**Kick-off: 100G QSFP28 LR4 optical transceiver**

Network operators need a hot-pluggable module that links a switch to another site over two single-mode fibres. It carries 100 Gb/s each way up to 10 km and must work with other LR4 modules. We plan 100,000 a year. It is a mid-priced product: unit cost matters, but field failures cost our customers more.

**What it must fit**
- QSFP cage: body 18.35 x 8.5 mm, ±0.1, over the first 52.4 mm from the tip. The cage's stop meets a face 4.2 mm behind the tip. Its two side flaps catch 29.6 mm further out, and each presses inward with up to 9 N when lifted.
- Host connector: a card edge 16.4 mm wide and 1.0 mm thick, with 38 contacts at 0.8 mm pitch. The edge lies 2.5 mm past the stop face, with the card's underside 2.25 mm above the cage floor.
- Duplex LC plug: two ports 6.25 mm apart. The plug is up to 13 mm wide.

**Targets**
- In front of the cage: at most 20.5 mm wide and 12.5 mm high, because ports are packed closely.
- Overall length, including anything the hand pulls: at most 140 mm. Mass: at most 60 g.
- A 125 N pull on the body must not drag it out of a latched cage.
- A technician swaps it from the front aisle, with the switch running, without tools, between plugged-in neighbours. Release and removal take at most 30 N, and the latch resets by itself.
- Supply 3.3 V, at most 4.5 W. Case temperature 0 to 70 °C; the host cools the top of the cage with air at about 2 m/s.
- Radio noise from the 25.78 Gb/s lanes must stay inside.
- Dust must stay out of the fibre ports in shipping and storage.

Processes and suppliers are open.

---

Positions are in mm: x from the plug end, y from the centreline, z from the cage floor.

## What the brief loads
The cage fixes the section, the stop face at x = 4.2 and the latch shoulders at x = 33.8. Four cases size the rest:
- 125 N on the body, or 62.5 N a side at the shoulders.
- 30 N through the handle, or 15 N a side.
- 9 N from each lifted flap.
- Up to 4.5 W, leaving mainly through the top.

## Design decisions

**1. One row from contacts to fibres.** The card runs from x = 1.7 to 38, the optical boxes from 43 to 57.5, and the LC catches sit at 74. The boxes are 5.8 wide, so they fit side by side on the 6.25 port pitch with 0.45 between them. The price is a nose that ends at x = 76.6.

**2. The card and the optics are held separately.** Soldering the boxes rigidly to the card would pass connector forces into the fibre receptacles. Instead, a 3.2 spigot in a 3.3 hole holds the card, and a slot in the shell holds the receptacle flanges. Arched flex circuits join the two. The boxes float between soft pads.

**3. A clamshell, split at z = 2.25.** A one-piece sleeve would have no seam, but the 1.2 thermal pads must be squeezed to 0.9, and sliding the electronics in would scrape them off. Two halves close straight onto the pads. Five M1.6 x 6 screws enter from below. Four have 4.05 of thread in the top shell; the one in the spigot has 4.6.

**4. Zinc shells.** The ceiling is 0.9 thick, and 0.75 under the label. Hot-chamber zinc casting fills such walls and gives the latch faces without milling. Aluminium would be lighter, but the module comes to 48 g in zinc, so the mass limit doesn't call for it.

**5. The casting takes the cable's pull, not the release.** The flaps drop in front of square shoulders. Each side has two stretches 1.7 high. If only a 0.25 strip of them bears, the pressure is 62.5 / (3.4 x 0.25) = 74 MPa, well below zinc's yield of about 200 MPa.

**6. A straight-pull slider, not a swinging bail.** A bail that folds up in front of the 11.0 high nose reaches only about 11 out when swung down, so fingers would have to find it between the neighbours' plugs and cords. A slider with an arm in each side groove and a bridge under the nose moves only 1.8, straight outward. Each tip carries a 30° ramp that lifts its flap about 0.35 above the foot of the shoulder's bevel.

**7. Half-hard 304 stainless for the slider.** The neck behind the tip is 2.2 x 0.4. With the flap 1.7 away, it sees 9 x 1.7 / (2.2 x 0.4² / 6) = 260 MPa, which would bend annealed strip. The arm's own bending adds to this; I estimate 430 to 520 MPa in all, still to be tested. Half-hard strip yields at about 760 MPa.

**8. Stops and return.** A lug on each arm meets both ends of its slot in the bottom shell. At 15 N, the straight part of the contact carries 15 / (0.45 x 0.4) = 83 MPa. Two springs of 0.25 wire, 1.8 across with 8 active coils, have a rate of about 1.15 N/mm each. Fitted at 5.1 from 6.3 free, they give 2.8 N together at rest and 6.9 N pulled.

**9. A soft loop as the handle.** The tab's legs pass either side of the plug, 15.6 apart at their lower edge, and its grip ends 47.6 beyond the port face. TPU of about Shore 60 D transmits the pull and still bends away from cords. It is moulded through four 1.5 holes in each arm: 30 N over eight plugs is 2.1 MPa in shear.

**10. Heat goes up.** A pedestal reaches down to the two retimer chips, so they use the same 0.9 pad gap as the optical boxes. At 6 W/mK, a 5 x 5 pad costs 0.0009 / (6 x 0.000025) = 6 K per watt. The 1 W transmit chip therefore runs about 6 K above the shell. The transmitter's 12 x 5 upper pad costs 2.5 K per watt, or 4.5 K at 1.8 W.

**11. Conductive seams.** Half a wavelength at 12.9 GHz is 11.6 mm, but the screws are 18.2 and 31.4 apart along the seam. Screws alone would leave slots that radiate. A conductive silicone bead therefore runs along each side, squeezed from 0.6 to 0.45, and a conductive sheet gasket closes round the receptacles.

**12. The card.** Eight layers are to carry the lanes and retimers on top, with control and supply parts in the 1.45 space underneath. Contacts of three lengths will connect ground first, power second and signals last, for live plugging. Of all these, only the retimers are in the model yet.

## Making it, at 100,000 a year
- **Top shell:** zinc die casting with three slides, drilled and tapped in a jig, copper and nickel plated. Its rooms have 2° of draft and its ports 0.6°, and a core hollows the nose.
- **Bottom shell:** zinc casting from two plain halves, screw holes cored, same plating.
- **Slider:** progressive die, tumbling, then the arms' PTFE film, cured before the tab is moulded on. Joggle bends cross the grain at 0.4 inside radius; the bridge folds run along it and get 0.8.
- **Pull tab:** TPU moulded over the slider as an insert.
- **Springs:** coiled stainless wire.
- **Card:** low-loss eight-layer laminate, routed, placed and reflowed.
- **Sheet gasket, thermal pads, labels:** cut with steel-rule dies.
- **Seam beads, dust cap:** moulded silicone.
- **Bought:** transmitter with four cooled lasers, receiver, two retimers, four flexes, screws with locking patch.

## Closing it up
1. Solder chips, flexes and optics to the card; slip the sheet gasket over the receptacles.
2. Lay the top shell on its back and stick in four pads.
3. Lower the electronics in: hole over spigot, flanges into their slot.
4. Press the springs into the nose, where their preload holds them.
5. Enter the slider's tips and swing the bridge shut through 4°.
6. Put the beads and two pads into the bottom shell. Close it over the lugs, whose slots are funnelled, and drive the screws.
7. Calibrate and test, then apply both labels and the dust cap. The under label covers three screws.

## Check against the brief
- **100 Gb/s, 10 km, LR4 partners:** to be tested; the bought optics set the reach.
- **Cage section, stop and shoulders:** met: 18.35 x 8.5, with 29.6 from stop to shoulder. The arms stay within 18.3 at both ends of travel. These are drawn sizes; the plated castings must hold ±0.1.
- **Card edge and LC pitch:** met: 16.4 x 1.0, 2.5 past the stop face and 2.25 up; ports 6.25 apart. A 13 wide plug fits between the cheeks, 14.2 apart. The 38 contacts are a matter for the board's layout.
- **Size in front:** met: 18.5 wide of 20.5, 11.0 high of 12.5.
- **Length:** met: 124.2, and 126.0 with the tab pulled, of 140.
- **Mass:** met: 48 g calculated, of 60.
- **125 N:** met by calculation: 74 MPa at the shoulders, or 104 MPa if the top shell takes it alone, against a yield of about 200.
- **30 N removal:** to be tested, and it may miss. With bare steel and friction of 0.2, the flaps need 2 x 9 x tan 41.3° = 15.8 N, the grooves 3.6 N and the springs 6.9 N: 26 N. With 0.3 it is 31 N. The host connector's grip isn't counted, and must be added from its data sheet; past 30 N, the ramps must be shallower and the stroke longer. The slider's arms already have a bonded PTFE film that holds friction to 0.15, which brings the sum to 14.3 + 2.7 + 6.9 = 24 N. It adds a coating step, and its wear over repeated swaps has to be tested.
- **Self-reset:** to be tested. Bare steel would miss it: flap friction can reach 2 x 9 x 0.3 = 5.4 N against 6.9 N, and groove friction adds as much again, 10.8 N in all. Even at 0.2 the two total 7.2 N. At the film's 0.15 they total 4 x 9 x 0.15 = 5.4 N, which the springs' 6.9 N can overcome. If wear takes friction past 0.19, the latch can stick open, and the film must be tougher.
- **Swap without tools, switch running:** no tool is needed, as the 18.5 wide grip pulls straight. Reach between plugged-in neighbours and live plugging are to be tested.
- **4.5 W:** to be tested. The main bought parts total 4.0 W, leaving 0.5 W for control and conversion losses, to be added up once those parts are chosen.
- **Case 0 to 70 °C, radio noise, dust:** to be tested.
- **Cost, field failures:** not costed or estimated; both need the suppliers' figures.

**What stays open**
- The nose projects 24.2 from the cage, 4.2 more than the SFF-8661 outline. The buyer must say whether that is allowed.
- The rim at the end of the grip hangs down to z = 5.7. A 2 mm cord on the port axis reaches 6.0, so it lifts the soft tab by 0.3, and a thicker boot lifts it more. The rim needs notches over the cords.
- Under load the slider's tip gives an estimated 0.25, leaving about 0.1 of flap lift. Every latch needs gauging, and the neck must be stiffer or the bevel deeper.
- The springs reach about 1,080 MPa in shear when pulled, roughly half the wire's tensile strength. They need a life test.
- Tight bends in half-hard strip need checking for cracks.
- The lanes aren't length-matched; the board's layout must do it.

design.py (build123d, millimetres) builds the pieces and their assembly, and ends with product, the parts list, where each made piece names the folder of its shop programs. Its other words: bodies: what moves as one, the first standing still; joins: how the copies of a body hold; joints: a tree, each at 0 in the pose drawn; holds_by: the pair that keeps a setting, or hand, or load; flexible: thin and springy; stops: copies that meet at the end of a range; springs: their two ends; order: each copy with the way it comes from, and how far; show: about six seconds of the product at work; stands: false if it is held, hung or bolted down; comes_out: pulls right out; part_of: the larger machine; yearly: how many are made in a year; spec: the ratings, loads, sizes and flows of such a product; turn: leaves its place by turning; tools: tool points with their payload.

FILE: design.py
"""100G QSFP28 LR4 optical transceiver. In the sizes, x runs from the tip to the grip, and z = 0 is the face that slides on the cage's floor."""
from math import radians, tan

from build123d import *


# QSFP module faces, SFF-8661
WIDTH, HEIGHT, EDGE_R = 18.35, 8.5, 0.3
STOP_X, RECESS_W, RECESS_Z = 4.2, 16.7, 6.7  # the recess that meets the cage's stop tab
KEYWAY_END, KEYWAY_W = 21.1, 1.6
RELIEF, RELIEF_Y = 1.8, 6.1  # two square windows at the foot of the stop face
SHOULDER_X = STOP_X + 29.6  # the cage's flaps catch here
BEVEL_L, BEVEL_W = 0.7, 0.4  # on the shoulder's outer edge: a lifted flap rides over it
BELLY_X = STOP_X + 48.2
MOUTH_X, HOOD_Z = 7.8, 5.9  # room for the host's connector
LIP_X, LIP_W, LIP_T = 2, 13.7, 0.65
CARD_X, CARD_W, CARD_T, CARD_Z, CARD_BEVEL = STOP_X - 2.5, 16.4, 1, 2.25, 0.3

# Shell, outside
SEAM_Z, CARD_TOP = CARD_Z, CARD_Z + CARD_T
BELLY_Z, BELLY_RAMP = -1.3, 1.8
BLOCK_X, BLOCK_Z, NOSE_X, FRONT_X, EAVES_Z = 68, 9.7, 70, 76.6, 8.3
NOSE_W, NOSE_Z = 13.8, -0.2
ARM_Z, GROOVE_H, TIP_POCKET_X, TIP_POCKET_H = HEIGHT / 2, 6, 31.2, 2.6
LAND = (43.3, 61.3)  # the groove is shallow here and backs the arm
LABEL_L, LABEL_W, LABEL_T, LABEL_R, LABEL_X = 33.6, 16.2, 0.1, 1, 39
LABEL_SEAT = 0.15  # deeper than the film, so that the cage can't catch its edge
UNDER_LABEL_L, UNDER_LABEL_W, UNDER_LABEL_X = 24, 16.8, 20.4  # it seals the three screws inside the cage
DRAFT, FINE_DRAFT, CORNER_R, CHAMFER, FIT, PLAY = 2, 0.6, 0.5, 0.2, 0.05, 0.1

# Duplex LC receptacle, IEC 61754-20
PORT, PORT_PITCH, AXIS_Z = 4.69, 6.25, 5
PORT_YS = (-PORT_PITCH / 2, PORT_PITCH / 2)  # transmit, receive
WINDOW_X, CATCH_X, WINDOW_W, THROAT_W, ROOF_Z, LEAD_IN = 69.6, 74, 4.5, 2.7, 8.65, 0.4
PORT_BACK, STUB_X = CATCH_X - 8.9, CATCH_X - 9.9  # the plug can go 0.3 past its catch
LATCH_ROOF_Z, LATCH_ANGLE = 7.85, 21  # the roof rises with the plug's lever
SLEEVE_D, SLEEVE_L, FERRULE_D = 2.9, 4, 1.25

# Dust cap
CAP_W, CAP_H, CAP_L, CAP_WALL = 12.4, 5.4, 3, 1.2
STEM, STEM_L, STEM_TAPER, STEM_BORE = 5, 10, 1.5, 3

# Shell, inside
WALL, FLOOR_Z, CEILING_Z, ROOM_R, ROOT_R = 1, 0.8, 7.6, 0.8, 0.4
ROOM_X, CARD_ROOM_W, OPTICS_ROOM_W, OPTICS_ROOM_END = 9.4, 14.4, 12.9, 58
PEDESTAL_L, NOSE_CORE_W, TRACK_GAP = 5.8, 6.4, 0.15
WAIST_W, WAIST_L, WAIST_GAP = 9.4, 3.8, 0.2  # the middle screws' posts, clear of the board
SPIGOT_X, SPIGOT_D, SPIGOT_Z, CARD_HOLE, BOSS_D = 10.4, 3.2, 1.7, 3.3, 4.6  # locates board and bottom shell, and takes the plug end's screw
SCREW_XS, SCREW_Y, SCREW_Z = (28.6, 60), 6.5, 0.3
SCREW_D, SCREW_PITCH, SCREW_L, HEAD_D, HEAD_H, CROSS_W = 1.6, 0.35, 6, 3, 1, 0.4  # ISO 7046 M1.6 x 6
CLEAR_D, SINK_D, TAP_DRILL, TAP_Z, DRILL_Z = 1.8, 3.6, 1.25, 6.85, 7.4
SCREWS = [(SPIGOT_X, 0, SPIGOT_Z), *[(x, side * SCREW_Y, SEAM_Z) for x in SCREW_XS for side in (-1, 1)]]  # where each enters the top shell
WAIST = (SCREW_XS[0] - WAIST_L / 2, SCREW_XS[0] + WAIST_L / 2)
BEAD_D, BEAD_GROOVE_W, BEAD_GROOVE_H = 0.6, 0.75, 0.45  # conductive bead in each side seam, squeezed by a quarter
BEAD_PATH = [(10.4, 8.2), (30, 8.2), (31.2, 7), (58.2, 7)]

# Board and optics
TONGUE_END, CARD_END, CARD_BODY_W, CARD_FRONT_W = 8.2, 38, 15.6, 12.4
CHIP_X, CHIP_YS, CHIP, CHIP_H = 18, (-3.6, 3.6), 5, 1
BOX_X, BOX_L, BOX_W, BOX_H, BOX_TOP = 43, 14.5, 5.8, 5, 6.7
LEDGE_L, LEDGE_Z = 1.6, 3.6  # ceramic feedthrough, as thick as the card
NECK_D, FLANGE_X, FLANGE_D, FLANGE_T = 3.2, 62.3, 4.2, 1
SLOT_WS, GASKET_T, GASKET_SQUEEZE = (12, 10.6), 0.8, 0.2  # the gasket drops into a wedge, and closing the shells squeezes its rim
FLEX_W, FLEX_T, FLEX_R, FLEX_LAP, FLEX_LEAD, FLEX_ARCH = 5.4, 0.1, 0.7, 1.5, 0.3, 1.1  # the arch gives 1 of slack
FLEX_SPAN, FLEX_RISE = BOX_X - LEDGE_L - CARD_END, LEDGE_Z - CARD_Z
PAD_T, PAD_GAP, OPTICS_PAD_L = 1.2, CEILING_Z - BOX_TOP, 12  # squeezed by a quarter
SLOT_END, GASKET_HOLE = FLANGE_X + FLANGE_T + GASKET_T, SLEEVE_D - PLAY

# Release slider
STRIP, BEND_R, STROKE = 0.4, 0.4, 1.8
FOLD_R = 0.8  # between bridge and arms: these bends run along the grain of the half-hard strip
ARM_OUT, ARM_DIP, ARM_H, TIP_X, TIP_H = 9.15, 1, 5.7, 31.4, 2.2
JOGGLES = [(63.5, 30, 1), (40.8, 15, -1), (33.7, 30, 1)]  # x, angle, out or in; the last one lifts the cage's flap
ARM_IN = ARM_OUT - ARM_DIP - STRIP  # inner face of the sunk stretches
BRIDGE_X, BRIDGE_END, BRIDGE_Z = 71.2, FRONT_X, NOSE_Z - PLAY - STRIP
LUGS = [(64.8, 67.2, 0.1), (34.4, 36.4, 0.5)]  # from, to, lower edge: the first ends the stroke, both keep the arm in
LUG_SLOT_Z, FUNNEL_H, FUNNEL_ANGLE = -0.2, 0.5, 35  # blind in the belly, right through behind it
KEY_D, KEY_HOLES = 1.5, [(x, z) for x in (72.6, 75.1) for z in (2.2, 5.2)]  # the pull tab is moulded through these
FINGER_X, FINGER_W, FINGER_TOP = 70.3, 1.1, 1.7  # the fingers that press the springs
SPRING_D, SPRING_WIRE, SPRING_COILS, SPRING_FREE, SPRING_L = 1.8, 0.25, 8, 6.3, 5.1  # together 2.8 N at rest and 6.9 N pulled
SPRING_X, SPRING_YS, SPRING_Z = FINGER_X + STRIP, (-5, 5), 0.85
ARM_LOW, ARM_TOP, GROOVE_Z = ARM_Z - ARM_H / 2, ARM_Z + ARM_H / 2, ARM_Z - GROOVE_H / 2
ARM_OUTLINE = [  # x, z, corner radius
    (BRIDGE_X, ARM_LOW, 0.3),
    *[p for x0, x1, z in LUGS for p in ((x1, ARM_LOW, 0.2), (x1, z, 0.2), (x0, z, 0.2), (x0, ARM_LOW, 0.2))],
    (SHOULDER_X + PLAY, ARM_LOW, 0.2), (SHOULDER_X + PLAY, ARM_Z - TIP_H / 2, 0.2), (TIP_X, ARM_Z - TIP_H / 2, 0.4),
    (TIP_X, ARM_Z + TIP_H / 2, 0.4), (SHOULDER_X + PLAY, ARM_Z + TIP_H / 2, 0.2), (SHOULDER_X + PLAY, ARM_TOP, 0.2),
    (BRIDGE_END, ARM_TOP, 0.8)]

# Pull tab
TAB_END, TAB_W, TAB_R, LEG_W, TAB_EDGE_R = 124.2, 18.5, 3.5, 1.5, 0.3
CHEEK_END, CHEEK_Z, CHEEK_TOP, CHEEK_R = 81.3, -1.2, 8.1, 2.5
CHEEK_IN, CHEEK_TAPER = 7.1, (77.2, 78.5)  # thicker round the slider
WAVE_XS, WAVE_TOP, WAVE_UNDER = (84, 96, 110), (CHEEK_TOP, 6.1, 8.5), (4.2, 2.8, 5.7)
WEB_X, WEB_R, WEB_Z, WEB_TOP, DISH_X, DISH_Z = 114.2, 2, 6.3, 7.9, 117.5, 7.5
TAB_ORIGIN = Vector(NOSE_X, 0, BRIDGE_Z)  # where the slider holds it, and toward which it shrinks
RIB_X, RIB_PITCH, RIBS, RIB_W, RIB_L, RIB_H = 115.5, 1.1, 6, 0.6, 10, 0.2  # under the grip


def prism(plan, rise, slope=0):
    """A plan extruded up or down, narrowing by its draft."""
    with BuildPart() as solid:
        extrude(plan, abs(rise), dir=(0, 0, rise))
        if slope:
            walls = solid.faces().filter_by(lambda f: abs(f.normal_at().Z) < 0.5)
            draft(walls, Plane(plan.faces()[0].center(), z_dir=(0, 0, rise)), slope)
    return solid.part


def block(x0, x1, width, z0, z1, ys=(0,), r=0, slope=0, mode=Mode.ADD):
    """A rectangle on z0 at each y, extruded to z1."""
    with BuildSketch(Plane.XY.offset(z0)) as plan:
        with Locations(((x0 + x1) / 2, 0)):
            RectangleRounded(x1 - x0, width, r) if r else Rectangle(x1 - x0, width)
    with Locations([(0, y) for y in ys]):
        add(prism(plan.sketch, z1 - z0, slope), mode=mode)


def pocket(*sizes, **more):
    block(*sizes, **more, mode=Mode.SUBTRACT)


def barrel(x0, x1, d, ys=(0,), mode=Mode.ADD):
    """A cylinder on the optical axis."""
    with Locations([((x0 + x1) / 2, y, AXIS_Z) for y in ys]):
        Cylinder(d / 2, x1 - x0, rotation=(0, 90, 0), mode=mode)


def both_sides(y0, y1):
    """Width and places of a strip from y0 to y1 and of its mirror image."""
    return dict(width=y1 - y0, ys=(-(y0 + y1) / 2, (y0 + y1) / 2))


def waisted(x0, x1, rear_w, front_w, gap=0):
    """The corners of the board and of the rooms, notched for the middle screws' posts."""
    half = [(x0, rear_w / 2), (WAIST[0] - gap, rear_w / 2), (WAIST[0] - gap, WAIST_W / 2 - gap),
            (WAIST[1] + gap, WAIST_W / 2 - gap), (WAIST[1] + gap, front_w / 2), (x1, front_w / 2)]
    return [(x, -y) for x, y in half] + half[::-1]


def room(z):
    """The hollow of a shell, from the seam to z."""
    with BuildPart() as hollow:
        with BuildSketch(Plane.XY.offset(SEAM_Z), mode=Mode.PRIVATE) as plan:
            Polygon(waisted(ROOM_X, OPTICS_ROOM_END, CARD_ROOM_W, OPTICS_ROOM_W), align=None)
            with Locations((SPIGOT_X, 0)):
                Circle(BOSS_D / 2, mode=Mode.SUBTRACT)
            fillet(plan.vertices(), ROOM_R)
        add(prism(plan.sketch, z - SEAM_Z, DRAFT))
        fillet(hollow.edges().filter_by_position(Axis.Z, z - FIT, z + FIT), ROOT_R)
    return hollow.part


def side_grooves(z0, z1):
    """The grooves for the slider's arms, shallow behind their flush stretch, and the shoulders' bevels."""
    for x0, x1, y in (SHOULDER_X, LAND[0], ARM_IN), (*LAND, ARM_IN + ARM_DIP), (LAND[1], NOSE_X, ARM_IN):
        pocket(x0, x1, z0=z0, z1=z1, **both_sides(y - PLAY, WIDTH))
    with BuildSketch(Plane.XY.offset(z0)) as bevels:
        Polygon((SHOULDER_X - BEVEL_L, WIDTH / 2), (SHOULDER_X, WIDTH / 2 - BEVEL_W), (SHOULDER_X, WIDTH / 2), align=None)
        mirror(about=Plane.XZ)
    add(prism(bevels.sketch, z1 - z0), mode=Mode.SUBTRACT)


def label_seat(x, length, width, z0, z1):
    pocket(x - length / 2 - PLAY, x + length / 2 + PLAY, width + 2 * PLAY, z0, z1, r=LABEL_R)


def spigot(d, mode=Mode.ADD):
    with Locations((SPIGOT_X, 0, (SPIGOT_Z + CEILING_Z) / 2)):
        Cylinder(d / 2, CEILING_Z - SPIGOT_Z, mode=mode)


def bead_path():
    with BuildLine(mode=Mode.PRIVATE) as path:
        FilletPolyline(*BEAD_PATH, radius=WALL)
    return path.line


def top_casting():
    with BuildPart() as shell:
        with BuildSketch(Plane.XZ) as side:
            Polygon((0, HOOD_Z), (MOUTH_X - PLAY, HOOD_Z), (MOUTH_X, SEAM_Z), (NOSE_X, SEAM_Z), (NOSE_X + FIT, NOSE_Z), (FRONT_X, NOSE_Z),
                    (FRONT_X, BLOCK_Z), (BLOCK_X, BLOCK_Z), (BLOCK_X, HEIGHT), (0, HEIGHT), align=None)
            fillet(side.vertices().sort_by_distance((BLOCK_X, HEIGHT, 0))[0], ROOT_R)
        extrude(amount=WIDTH / 2, both=True)
        fillet(shell.edges().filter_by(Axis.X).filter_by_position(Axis.Z, HEIGHT, BLOCK_Z) + shell.edges().group_by(Axis.Z)[-1].filter_by(Axis.Y), EDGE_R)
        # stop recess and label seat
        pocket(0, STOP_X, RECESS_W, HEIGHT, RECESS_Z)
        fillet(shell.edges().sort_by_distance((STOP_X, 0, RECESS_Z))[0], EDGE_R)
        pocket(STOP_X - RELIEF, STOP_X, RELIEF, HEIGHT, HOOD_Z, ys=(-RELIEF_Y, RELIEF_Y))
        label_seat(LABEL_X, LABEL_L, LABEL_W, HEIGHT, HEIGHT - LABEL_SEAT)
        # side grooves for the slider and the cheeks of the pull tab
        side_grooves(SEAM_Z, ARM_Z + GROOVE_H / 2)
        pocket(TIP_POCKET_X, SHOULDER_X, z0=ARM_Z - TIP_POCKET_H / 2, z1=ARM_Z + TIP_POCKET_H / 2, **both_sides(ARM_IN - PLAY, WIDTH))
        pocket(NOSE_X, FRONT_X, z0=NOSE_Z, z1=EAVES_Z, **both_sides(NOSE_W / 2, WIDTH))
        # rooms for the board and the optics, with a heat pedestal over the chips
        add(room(CEILING_Z), mode=Mode.SUBTRACT)
        for x, width in (TONGUE_END + 2 * WALL, CARD_W), (WAIST[0], CARD_BODY_W):  # the chips' pads press the board onto the bottom shell
            pocket(0, x, width + 2 * PLAY, SEAM_Z, CARD_TOP + TRACK_GAP, r=ROOM_R)
        pocket(0, SPIGOT_X + BOSS_D, CARD_ROOM_W - 2 * PLAY, CARD_TOP, CARD_TOP + 2 * TRACK_GAP)
        block(CHIP_X - PEDESTAL_L / 2, CHIP_X + PEDESTAL_L / 2, CARD_W, CEILING_Z, CARD_TOP + CHIP_H + PAD_GAP, slope=DRAFT)
        fillet([shell.edges().sort_by_distance((CHIP_X + s * PEDESTAL_L / 2, 0, CEILING_Z))[0] for s in (-1, 1)], ROOT_R)
        # the spigot through the board
        spigot(SPIGOT_D)
        chamfer(shell.edges().filter_by(GeomType.CIRCLE).sort_by_distance((SPIGOT_X, 0, SPIGOT_Z))[0], CHAMFER)
        # keyway, and the wall under it
        block(MOUTH_X, KEYWAY_END + WALL, 2 * WALL, CEILING_Z, HOOD_Z, ys=[RECESS_W / 2 - KEYWAY_W + PLAY])
        pocket(0, KEYWAY_END, KEYWAY_W, HEIGHT, RECESS_Z, ys=[(RECESS_W - KEYWAY_W) / 2], r=EDGE_R)
        # cradles for the receptacles, and the slot for their flanges and the gasket
        for x0, x1, d in (OPTICS_ROOM_END - WALL, FLANGE_X + FLANGE_T, NECK_D), (FLANGE_X + FLANGE_T, PORT_BACK + WALL, SLEEVE_D):
            barrel(x0, x1, d + PLAY, PORT_YS, Mode.SUBTRACT)
            pocket(x0, x1, d + 3 * PLAY, SEAM_Z, AXIS_Z, ys=PORT_YS, slope=FINE_DRAFT)
        for z, width, gap in zip((SEAM_Z, CEILING_Z), SLOT_WS, (PLAY, 0)):
            with BuildSketch(Plane.XY.offset(z)):
                with Locations(((FLANGE_X + SLOT_END) / 2, 0)):
                    RectangleRounded(SLOT_END - FLANGE_X + 2 * gap, width, EDGE_R)
        loft(ruled=True, mode=Mode.SUBTRACT)
        pocket(FLANGE_X - LEAD_IN, SLOT_END + LEAD_IN, SLOT_WS[0] + LEAD_IN, SEAM_Z, SEAM_Z + FUNNEL_H, r=CORNER_R, slope=FUNNEL_ANGLE)
        # LC ports: open below at the back, where the bottom shell is their floor
        pocket(PORT_BACK - FIT, NOSE_X, PORT + FIT, SEAM_Z, AXIS_Z + PORT / 2, ys=PORT_YS, slope=FINE_DRAFT)
        with BuildSketch([Plane.XZ.offset(y) for y in PORT_YS]):
            Polygon((PORT_BACK, AXIS_Z), (NOSE_X, AXIS_Z), (NOSE_X, LATCH_ROOF_Z + (NOSE_X - BLOCK_X) * tan(radians(LATCH_ANGLE))),
                    (BLOCK_X, LATCH_ROOF_Z), (PORT_BACK, LATCH_ROOF_Z), align=None)
        extrude(amount=THROAT_W / 2, both=True, mode=Mode.SUBTRACT)
        with BuildSketch(Plane.YZ.offset(FRONT_X)):
            with Locations([(y, AXIS_Z) for y in PORT_YS]):
                RectangleRounded(PORT + PLAY, PORT + PLAY, ROOT_R)
        extrude(amount=WINDOW_X - FRONT_X, taper=FINE_DRAFT, mode=Mode.SUBTRACT)
        # the plug's ears pass under the roof and rise into the window
        pocket(WINDOW_X, CATCH_X, WINDOW_W, BLOCK_Z, AXIS_Z, ys=PORT_YS, r=EDGE_R)
        pocket(CATCH_X, FRONT_X, THROAT_W, BLOCK_Z, AXIS_Z, ys=PORT_YS)
        with BuildSketch([Plane.XZ.offset(y) for y in PORT_YS]):
            Polygon((CATCH_X - CORNER_R, AXIS_Z), (FRONT_X, AXIS_Z), (FRONT_X, ROOF_Z + LEAD_IN), (CATCH_X + WALL, ROOF_Z), (CATCH_X - CORNER_R, ROOF_Z), align=None)
        extrude(amount=WINDOW_W / 2, both=True, mode=Mode.SUBTRACT)
        # each spring holds itself between the ends of its pocket, and the slider's finger enters through a slot behind it
        for x, width in (SPRING_X - FIT, SPRING_D), (NOSE_X - WALL, FINGER_W):
            pocket(x, SPRING_X + SPRING_L, width + 2 * PLAY, NOSE_Z, SPRING_Z + SPRING_D / 2 + PLAY, ys=SPRING_YS, slope=FINE_DRAFT)
        # the core between them is open to the rear, and clears the stub of the bottom shell's gate
        pocket(NOSE_X - WALL, FRONT_X - WALL, NOSE_CORE_W, NOSE_Z, SPRING_Z + SPRING_D / 2, r=ROOM_R, slope=DRAFT)
    return shell.part


def make_top_shell():
    with BuildPart() as shell:
        add(top_casting())
        for x, y, z in SCREWS:
            with Locations(Location((x, y, z), (180, 0, 0))):
                Hole(SCREW_D / 2, TAP_Z - z)
                Hole(TAP_DRILL / 2, DRILL_Z - z)
    return shell.part

def make_bottom_shell():
    end = NOSE_X - PLAY
    with BuildPart() as shell:
        with BuildSketch(Plane.XZ):
            Polygon((MOUTH_X, 0), (BELLY_X, 0), (BELLY_X + BELLY_RAMP, BELLY_Z), (end, BELLY_Z), (end, SEAM_Z), (MOUTH_X, SEAM_Z), align=None)
        extrude(amount=WIDTH / 2, both=True)
        fillet([e for e in shell.edges() if abs(e.center().Y) > WIDTH / 4 and e.center().Z <= 0], EDGE_R)
        block(LIP_X, MOUTH_X + WALL, LIP_W, 0, LIP_T, r=EDGE_R)
        label_seat(UNDER_LABEL_X, UNDER_LABEL_L, UNDER_LABEL_W, 0, LABEL_SEAT)
        # side grooves, and the funnelled slots in which the slider's lugs run
        side_grooves(SEAM_Z, GROOVE_Z)
        flare = FUNNEL_H * tan(radians(FUNNEL_ANGLE))
        for (x0, x1, _), gap in zip(LUGS, (0, 2 * PLAY)):
            for more, z0, z1, slope in (0, SEAM_Z, LUG_SLOT_Z, 0), (flare, GROOVE_Z, GROOVE_Z - FUNNEL_H, FUNNEL_ANGLE):
                pocket(x0 - gap - more, x1 + STROKE + gap + more, z0=z0, z1=z1, slope=slope, **both_sides(ARM_IN - PLAY, ARM_IN + STRIP + PLAY + more))
        # the room, and the seat of the top shell's spigot
        add(room(FLOOR_Z), mode=Mode.SUBTRACT)
        pocket(MOUTH_X, SPIGOT_X + BOSS_D, CARD_ROOM_W - 2 * PLAY, SEAM_Z, SEAM_Z - TRACK_GAP)
        spigot(CARD_HOLE, Mode.SUBTRACT)
        # the seam beads lie in grooves beside the board, and on the lowered walls beside the optics
        pocket(WAIST[1], OPTICS_ROOM_END + CORNER_R, 2 * (ARM_IN - PLAY), SEAM_Z, SEAM_Z - BEAD_GROOVE_H)
        with BuildSketch(Plane.XY.offset(SEAM_Z)):
            SlotArc(Wire(bead_path().edges()), BEAD_GROOVE_W)
            mirror(about=Plane.XZ)
        extrude(amount=-BEAD_GROOVE_H, mode=Mode.SUBTRACT)
        # saddles under the receptacles, and the floors of the ports
        for x0, x1, d in (OPTICS_ROOM_END + WALL, FLANGE_X - PLAY, NECK_D), (SLOT_END + PLAY, PORT_BACK - PLAY, SLEEVE_D):
            block(x0, x1, d, SEAM_Z, AXIS_Z - d / 3, ys=PORT_YS, slope=DRAFT)
            barrel(x0, x1, d + PLAY, PORT_YS, Mode.SUBTRACT)
        block(PORT_BACK - 2 * PLAY, end, SLEEVE_D, SEAM_Z, AXIS_Z - PORT / 2, ys=PORT_YS)
        block(PORT_BACK + PLAY, end, PORT - 2 * PLAY, SEAM_Z, AXIS_Z - PORT / 2, ys=PORT_YS)
        # countersunk screw holes
        with Locations([Location((x, y, SCREW_Z + HEAD_H - (SINK_D - SCREW_D) / 2), (180, 0, 0)) for x, y, _ in SCREWS]):
            Cylinder(CLEAR_D / 2, 2 * SEAM_Z, mode=Mode.SUBTRACT)
            Cylinder(SINK_D / 2, SEAM_Z, align=(Align.CENTER, Align.CENTER, Align.MIN), mode=Mode.SUBTRACT)
            Cone(0, SINK_D / 2, SINK_D / 2, align=(Align.CENTER, Align.CENTER, Align.MAX), mode=Mode.SUBTRACT)
    return shell.part


def make_slider():
    mid_r, y = BEND_R + STRIP / 2, ARM_IN + STRIP / 2
    bridge_mid, upright = BRIDGE_Z + STRIP / 2, BRIDGE_Z + STRIP + FOLD_R
    corners = [(BRIDGE_END, y)]
    for x, angle, way in JOGGLES:
        corners += [(x, y), (x - ARM_DIP / tan(radians(angle)), y := y + way * ARM_DIP)]
    with BuildPart() as slider:
        # one arm: its joggled plan, cut to its outline
        with BuildSketch():
            with BuildLine():
                FilletPolyline(*corners, (TIP_X, y), radius=mid_r)
            trace(line_width=STRIP)
        extrude(amount=HEIGHT)
        with BuildSketch(Plane.XZ) as side:
            Polygon([p[:2] for p in ARM_OUTLINE] + [(BRIDGE_END, upright), (BRIDGE_X, upright)], align=None)
            for x, z, r in ARM_OUTLINE:
                fillet(side.vertices().sort_by_distance((x, z, 0))[0], r)
            with Locations(KEY_HOLES):
                Circle(KEY_D / 2, mode=Mode.SUBTRACT)
        extrude(amount=-WIDTH, mode=Mode.INTERSECT)
        # half of the bridge, with its spring finger
        with BuildSketch(Plane.YZ.offset(BRIDGE_X)):
            with BuildLine():
                FilletPolyline((0, bridge_mid), (ARM_IN + STRIP / 2, bridge_mid), (ARM_IN + STRIP / 2, ARM_LOW), radius=FOLD_R + STRIP / 2)
            trace(line_width=STRIP)
        extrude(amount=BRIDGE_END - BRIDGE_X)
        with BuildSketch(Plane.XZ.offset(-SPRING_YS[1])):
            with BuildLine():
                FilletPolyline((BRIDGE_X, bridge_mid), (FINGER_X + STRIP / 2, bridge_mid), (FINGER_X + STRIP / 2, FINGER_TOP), radius=mid_r)
            trace(line_width=STRIP)
        extrude(amount=FINGER_W / 2, both=True)
        mirror(about=Plane.XZ)
    return slider.part


def tab_underside():
    """The lower edge of cheek, leg and grip, from the rear."""
    with BuildLine() as under:
        FilletPolyline((NOSE_X, CHEEK_Z), (CHEEK_END - PLAY, CHEEK_Z), (CHEEK_END, WAVE_UNDER[0]), (WAVE_XS[0], WAVE_UNDER[0]), radius=CHEEK_R)
        Spline(*zip(WAVE_XS, WAVE_UNDER), tangents=[(1, 0)] * 3)
        Line((WAVE_XS[-1], WAVE_UNDER[-1]), (TAB_END + 1, WAVE_UNDER[-1]))
    return under.line


def tab_moulding():
    leg_in, rear = TAB_W / 2 - LEG_W, NOSE_X - 1
    with BuildSketch(Plane.XY.offset(CHEEK_Z)) as loop:
        with BuildLine():
            FilletPolyline((rear, TAB_W / 2), (TAB_END, TAB_W / 2), (TAB_END, -TAB_W / 2), (rear, -TAB_W / 2), radius=TAB_R)
            FilletPolyline((CHEEK_TAPER[1], leg_in), (TAB_END - LEG_W, leg_in), (TAB_END - LEG_W, -leg_in), (CHEEK_TAPER[1], -leg_in), radius=TAB_R - LEG_W)
            for s in -1, 1:
                Polyline((rear, s * TAB_W / 2), (rear, s * CHEEK_IN), (CHEEK_TAPER[0], s * CHEEK_IN), (CHEEK_TAPER[1], s * leg_in))
        make_face()
    with BuildPart() as tab:
        # the wave of cheeks and legs, cut to the loop
        with BuildSketch(Plane.XZ):
            with BuildLine():
                add(tab_underside())
                Polyline((NOSE_X, CHEEK_Z), (NOSE_X, CHEEK_TOP), (WAVE_XS[0], CHEEK_TOP))
                Spline(*zip(WAVE_XS, WAVE_TOP), tangents=[(1, 0)] * 3)
                Polyline((WAVE_XS[-1], WAVE_TOP[-1]), (TAB_END + 1, WAVE_TOP[-1]), (TAB_END + 1, WAVE_UNDER[-1]))
            make_face()
        extrude(amount=TAB_W, both=True)
        add(prism(loop.sketch, BLOCK_Z - CHEEK_Z, FINE_DRAFT), mode=Mode.INTERSECT)
        walls = tab.faces().filter_by(lambda f: 0 < f.normal_at().Z < 0.1)
        crown = tab.faces().filter_by(lambda f: f.normal_at().Z > 0.5)
        fillet([e for e in crown.edges() if e in walls.edges()], TAB_EDGE_R)
        # the dished grip, ribbed underneath
        with BuildPart() as web:
            block(WEB_X - 3 * WEB_R, TAB_END - LEG_W / 2, TAB_W - LEG_W, WEB_Z, WEB_TOP, r=TAB_R - LEG_W / 2)
            pocket(WEB_X - 5 * WEB_R, WEB_X, 2 * (leg_in + 2 * PLAY), WEB_Z, WEB_TOP, r=WEB_R)
            pocket(NOSE_X, WEB_X - WEB_R, TAB_W, WEB_Z, WEB_TOP)
            fillet(web.edges().group_by(Axis.Z)[-1].sort_by_distance((WEB_X, 0, WEB_TOP))[0], CORNER_R)
            with BuildSketch(Plane.XZ):
                Polygon((DISH_X - 1, WEB_TOP), (DISH_X + 1, DISH_Z), (TAB_END, DISH_Z), (TAB_END, WEB_TOP), align=None)
            extrude(amount=TAB_W, both=True, mode=Mode.SUBTRACT)
        for k in range(RIBS):
            block(RIB_X + k * RIB_PITCH, RIB_X + k * RIB_PITCH + RIB_W, RIB_L, WEB_Z, WEB_Z - RIB_H)
    return tab.part


def make_pull_tab():
    with BuildPart() as tab:
        with Locations(-TAB_ORIGIN):
            add(tab_moulding())
            add(make_slider(), mode=Mode.SUBTRACT)
    return tab.part


def make_board():
    with BuildPart() as board:
        with BuildSketch() as plan:
            Polygon(waisted(CARD_X, CARD_END, CARD_BODY_W, CARD_FRONT_W, WAIST_GAP), align=None)
            tongue = [(CARD_X, CARD_W / 2), (TONGUE_END, CARD_W / 2), (TONGUE_END + WALL, CARD_BODY_W / 2)]
            Polygon([(x, -y) for x, y in tongue] + tongue[::-1], align=None)
            fillet(plan.vertices(), ROOM_R)
            with Locations((SPIGOT_X, 0)):
                Circle(CARD_HOLE / 2, mode=Mode.SUBTRACT)
        extrude(amount=CARD_T)
    return board.part


def make_optics():
    """A hermetic box with a ceramic feedthrough behind and a flanged LC receptacle in front."""
    with BuildPart() as optics:
        block(BOX_X, BOX_X + BOX_L, BOX_W, BOX_TOP - BOX_H, BOX_TOP, r=CORNER_R)
        block(BOX_X - LEDGE_L, BOX_X + CORNER_R, FLEX_W, LEDGE_Z, LEDGE_Z + CARD_T)
        barrel(BOX_X + BOX_L, FLANGE_X, NECK_D)
        barrel(FLANGE_X, FLANGE_X + FLANGE_T, FLANGE_D)
        barrel(FLANGE_X + FLANGE_T, STUB_X + SLEEVE_L, SLEEVE_D)
        barrel(STUB_X, STUB_X + SLEEVE_L, FERRULE_D, mode=Mode.SUBTRACT)
        chamfer(optics.edges().group_by(Axis.X)[-1], CHAMFER)
    return optics.part


def make_flex():
    """Arched between board and feedthrough; the lower ones are the same, turned over."""
    end, bend, z = FLEX_SPAN / 2 + FLEX_LAP, FLEX_SPAN / 2 - FLEX_LEAD, FLEX_RISE / 2
    with BuildPart() as flex:
        with BuildSketch(Plane.XZ):
            with BuildLine():
                FilletPolyline((-end, -z), (-bend, -z), (0, z + FLEX_ARCH), (bend, z), (end, z), radius=FLEX_R)
            trace(line_width=FLEX_T)
        extrude(amount=FLEX_W / 2, both=True)
    return flex.part


def gasket_corners():
    """Its x runs down from the optical axis."""
    rim = [(AXIS_Z - z, width / 2 + GASKET_SQUEEZE) for z, width in zip((SEAM_Z - GASKET_SQUEEZE, CEILING_Z + GASKET_SQUEEZE), SLOT_WS)]
    return rim + [(x, -y) for x, y in rim[::-1]]


def make_gasket():
    with BuildPart() as gasket:
        with BuildSketch() as plan:
            Polygon(gasket_corners(), align=None)
            fillet(plan.vertices(), CORNER_R)
            with Locations([(0, y) for y in PORT_YS]):
                Circle(GASKET_HOLE / 2, mode=Mode.SUBTRACT)
        extrude(amount=GASKET_T)
    return gasket.part


def make_bead():
    with BuildPart() as bead:
        with BuildSketch(Plane(BEAD_PATH[0], z_dir=(1, 0, 0))):
            Circle(BEAD_D / 2)
        sweep(path=bead_path())
    return bead.part


def make_dust_cap():
    with BuildPart() as cap:
        block(-CAP_H / 2, CAP_H / 2, CAP_W, 0, CAP_L, r=ROOM_R, slope=DRAFT)
        pocket(CAP_WALL - CAP_H / 2, CAP_H / 2 - CAP_WALL, CAP_W - 2 * CAP_WALL, CAP_L, CAP_WALL, r=CORNER_R, slope=DRAFT)
        block(-STEM / 2, STEM / 2, STEM, 0, -STEM_L, ys=PORT_YS, r=ROOM_R, slope=STEM_TAPER)
        with Locations([(0, y, -STEM_L) for y in PORT_YS]):
            Hole(STEM_BORE / 2, STEM_L - CAP_WALL)
    return cap.part


def plate(length, width, thickness, r):
    with BuildPart() as piece:
        block(-length / 2, length / 2, width, 0, thickness, r=r)
    return piece.part


def make_chip():
    return plate(CHIP, CHIP, CHIP_H, 0)


def make_chip_pad():
    return plate(CHIP, CHIP, PAD_T, CORNER_R)


def make_optics_pad():
    return plate(OPTICS_PAD_L, CHIP, PAD_T, CORNER_R)


def make_label():
    return plate(LABEL_L, LABEL_W, LABEL_T, LABEL_R)


def make_under_label():
    return plate(UNDER_LABEL_L, UNDER_LABEL_W, LABEL_T, LABEL_R)


def make_spring():
    with BuildPart() as spring:
        with BuildSketch():
            Circle(SPRING_D / 2)
            Circle(SPRING_D / 2 - SPRING_WIRE, mode=Mode.SUBTRACT)
        extrude(amount=SPRING_L)
    return spring.part


def make_screw():
    r, head = SCREW_D / 2, HEAD_D / 2
    with BuildPart() as screw:
        with BuildSketch(Plane.XZ):
            Polygon((0, 0), (0, -SCREW_L), (r - CHAMFER, -SCREW_L), (r, CHAMFER - SCREW_L), (r, -HEAD_H), (head, head - r - HEAD_H), (head, 0), align=None)
        revolve(axis=Axis.Z)
        with BuildSketch([Plane.XZ, Plane.YZ]):  # cross recess
            Polygon((-r, 0), (0, -HEAD_H), (r, 0), align=None)
        extrude(amount=CROSS_W / 2, both=True, mode=Mode.SUBTRACT)
    return screw.part


LIFT = -BELLY_Z  # brings the belly's underside to z = 0
FLEX_SIDES = (CARD_TOP + FLEX_T / 2, 0), (CARD_Z - FLEX_T / 2, 180)


def at(x=0, y=0, z=0, turn=(0, 0, 0)):
    return Location((x, y, z + LIFT), turn)


if __name__ == "__main__":
    optics, flex, chip, chip_pad, optics_pad = make_optics(), make_flex(), make_chip(), make_chip_pad(), make_optics_pad()
    bead, spring, screw = make_bead(), make_spring(), make_screw()
    assembly = Compound(children=[
        at() * make_top_shell(),  # Top shell-1
        at() * make_bottom_shell(),  # Bottom shell-1
        at() * make_slider(),  # Latch slider-1
        at(*TAB_ORIGIN) * make_pull_tab(),  # Pull tab-1
        *[at(SPRING_X, y, SPRING_Z, (0, 90, 0)) * spring for y in SPRING_YS],  # Return spring
        at(z=CARD_Z) * make_board(),  # Board-1
        at(CHIP_X, CHIP_YS[0], CARD_TOP) * chip,  # Transmit chip-1
        at(CHIP_X, CHIP_YS[1], CARD_TOP) * chip,  # Receive chip-1
        at(y=PORT_YS[0]) * optics,  # Transmitter-1
        at(y=PORT_YS[1]) * optics,  # Receiver-1
        *[at(CARD_END + FLEX_SPAN / 2, y, z + FLEX_RISE / 2, (0, turn, 0)) * flex for z, turn in FLEX_SIDES for y in PORT_YS],  # Flex circuit
        at(FLANGE_X + FLANGE_T, 0, AXIS_Z, (0, 90, 0)) * make_gasket(),  # EMI gasket-1
        *[at(z=SEAM_Z - BEAD_GROOVE_H + BEAD_D / 2, turn=(turn, 0, 0)) * bead for turn in (0, 180)],  # Seam gasket
        *[at(CHIP_X, y, CARD_TOP + CHIP_H) * chip_pad for y in CHIP_YS],  # Chip thermal pad
        *[at(BOX_X + BOX_L / 2, y, z) * optics_pad for z in (BOX_TOP, BOX_TOP - BOX_H - PAD_T) for y in PORT_YS],  # Optics thermal pad
        *[at(x, y, SCREW_Z, (180, 0, 0)) * screw for x, y, _ in SCREWS],  # Screw
        at(LABEL_X, 0, HEIGHT - LABEL_SEAT) * make_label(),  # Label-1
        at(UNDER_LABEL_X, 0, LABEL_SEAT - LABEL_T) * make_under_label(),  # Under label-1
        at(FRONT_X, 0, AXIS_Z, (0, 90, 0)) * make_dust_cap(),  # Dust cap-1
    ])

UP, DOWN, OUT = [0, 0, 1], [0, 0, -1], [1, 0, 0]
OPTICS = ["Transmitter-1", "Receiver-1"]
CHIPS = ["Transmit chip-1", "Receive chip-1"]
FLEXES = [f"Flex circuit-{n}" for n in (1, 2, 3, 4)]
PADS = [f"{kind} thermal pad-{n}" for kind in ("Chip", "Optics") for n in (1, 2)]
UNDER_PADS = ["Optics thermal pad-3", "Optics thermal pad-4"]  # the optics' boxes float between pads; only their receptacles are located
BEADS = ["Seam gasket-1", "Seam gasket-2"]

product = {
    "name": "100G QSFP28 LR4 optical transceiver",
    "yearly": 100000,
    "pieces": {
        "Top shell": {"folder": "top_shell", "material": "zinc", "finish": "nickel"},
        "Bottom shell": {"folder": "bottom_shell", "material": "zinc", "finish": "nickel"},
        "Latch slider": {"folder": "slider", "material": "stainless steel 304", "finish": "stainless steel"},  # half-hard, with a bonded PTFE film on the arms
        "Pull tab": {"folder": "pull_tab", "material": "TPU", "finish": "#3f64ad plastic"},  # about Shore 60 D
        "Return spring": {"folder": "spring", "material": "stainless steel 304", "finish": "stainless steel"},  # spring-hard wire
        "Board": {"folder": "board", "material": "FR4", "finish": "green"},  # low-loss laminate
        "EMI gasket": {"folder": "gasket", "material": "silicone", "finish": "dark grey rubber"},  # filled with nickel and graphite
        "Seam gasket": {"folder": "bead", "material": "silicone", "finish": "dark grey rubber"},
        "Chip thermal pad": {"folder": "chip_pad", "material": "silicone", "finish": "#d9a0a8 rubber"},  # ceramic-filled, 6 W/mK
        "Optics thermal pad": {"folder": "optics_pad", "material": "silicone", "finish": "#d9a0a8 rubber"},  # the same sheet
        "Label": {"folder": "label", "material": "PET", "finish": "white plastic"},
        "Under label": {"folder": "under_label", "material": "PET", "finish": "white plastic"},
        "Dust cap": {"folder": "dust_cap", "material": "silicone", "finish": "black rubber"},
        "Transmit chip": {"bought": "quad 25 Gb/s retimer and laser driver chip with four bias sinks, BGA-64 5 x 5, 1.8 V 1 W", "finish": "black plastic", "grams": 0.1},
        "Receive chip": {"bought": "quad 25 Gb/s retimer chip, BGA-64 5 x 5, 1.8 V 0.7 W", "finish": "black plastic", "grams": 0.1},
        "Transmitter": {"bought": "TOSA, 4 x 25 Gb/s cooled LAN-WDM lasers with a monitor diode each, LC receptacle, 3.3 V 1.8 W", "finish": "gold", "grams": 2.5},
        "Receiver": {"bought": "ROSA, 4 x 25 Gb/s LAN-WDM PIN photodiodes with amplifiers, LC receptacle, 3.3 V 0.5 W", "finish": "gold", "grams": 2.5},
        "Flex circuit": {"bought": "polyimide flex jumper, 13 ways at 0.4", "finish": "#c8781e plastic", "grams": 0.02, "flexible": True},
        "Screw": {"bought": "ISO 7046 countersunk screw M1.6 x 6, stainless, with locking patch", "material": "stainless steel 304", "finish": "stainless steel", "grams": 0.1,
                  "threads": [{"male": True, "d": SCREW_D, "pitch": SCREW_PITCH, "from": [0, 0, -HEAD_H], "to": [0, 0, -SCREW_L]}]},
    },
    "bodies": {"module": ["Top shell-1"], "slider": ["Latch slider-1", "Pull tab-1"], "cap": ["Dust cap-1"]},
    "joins": [["Pull tab-1", "Latch slider-1", "overmould"], ["Label-1", "Top shell-1", "glue"], ["Under label-1", "Bottom shell-1", "glue"],
              *[[pad, "Top shell-1", "glue"] for pad in PADS],  # the pads' sheet has one adhesive face
              *[[soft, "Bottom shell-1", "glue"] for soft in UNDER_PADS + BEADS],  # the beads are bonded with their own compound
              *[[part, "Board-1", "solder"] for part in CHIPS + FLEXES],
              *[[flex, box, "solder"] for flex, box in zip(FLEXES, OPTICS * 2)]],
    "joints": [{"name": "release", "type": "slide", "on": "module", "moves": "slider", "at": [NOSE_X, 0, ARM_Z + LIFT], "axis": OUT, "range": [0, STROKE]},
               {"name": "uncap", "type": "slide", "on": "module", "moves": "cap", "at": [FRONT_X, 0, AXIS_Z + LIFT], "axis": OUT, "range": [0, STEM_L + 5],
                "comes_out": True, "holds_by": ["Dust cap-1", "Top shell-1"]}],

    "stops": [{"joint": "release", "at": end, "between": ["Latch slider-1", "Bottom shell-1"]} for end in (0, STROKE)],

    "springs": [{"copy": f"Return spring-{n}", "from": ["slider", [SPRING_X, y, SPRING_Z + LIFT]], "to": ["module", [SPRING_X + SPRING_L, y, SPRING_Z + LIFT]]}
                for n, y in enumerate(SPRING_YS, 1)],
    "order": [
        {"group": "engine", "steps": [
            {"put": ["Board-1"]},
            {"put": CHIPS + FLEXES[:2], "from": UP, "travel": 10},
            {"put": OPTICS, "from": OUT, "travel": 10},
            {"put": FLEXES[2:], "from": DOWN, "travel": 10},
            {"put": ["EMI gasket-1"], "from": OUT, "travel": 10}]},
        {"group": "latch", "steps": [{"put": ["Latch slider-1"]}, {"put": ["Pull tab-1"], "from": OUT, "travel": 20}]},  # moulded in place
        {"group": "cover", "steps": [{"put": ["Bottom shell-1"]}, {"put": UNDER_PADS + BEADS, "from": UP, "travel": 5}]},
        {"put": ["Top shell-1"]},
        {"put": PADS, "from": DOWN, "travel": 12},
        {"put": ["@engine"], "from": DOWN, "travel": 12},
        {"put": ["Return spring-1", "Return spring-2"], "from": DOWN, "travel": 6},
        {"put": ["@latch"], "turn": {"at": [SHOULDER_X, 0, SEAM_Z + LIFT], "axis": [0, 1, 0], "angle": 4},  # tips first, then the bridge swings shut
         "path": [[SHOULDER_X - TIP_X + CORNER_R, 0, 0], [0, 0, -12]]},
        {"put": ["@cover"], "from": DOWN, "travel": 10},
        {"put": [f"Screw-{n + 1}" for n in range(len(SCREWS))], "from": DOWN, "travel": 10},
        {"put": ["Label-1"], "from": UP, "travel": 5},
        {"put": ["Under label-1"], "from": DOWN, "travel": 5},
        {"put": ["Dust cap-1"], "from": OUT, "travel": STEM_L + 5}],
    "show": [{"move": {"uncap": STEM_L + 5}, "seconds": 1.5}, {"move": {"release": STROKE}, "seconds": 2},
             {"move": {"release": 0}, "seconds": 1}, {"move": {"uncap": 0}, "seconds": 1.5}],
    "stands": False,  # it hangs in the host's cage
    "part_of": "network switch",
    "spec": {
        "size": [TAB_END, TAB_W, BLOCK_Z - BELLY_Z], "grams": 48, "volts": 3.3, "watts": 4.5,
        "mates": [["Top shell-1", "QSFP module"], ["Top shell-1", "LC adapter"]],
        "swap": {"pull": OUT, "grip": "Pull tab-1", "release": "release", "tools": False},
        "loads": [{"joint": "release", "newtons": 30}]},  # the pull that withdraws it, carried by the front lugs
}
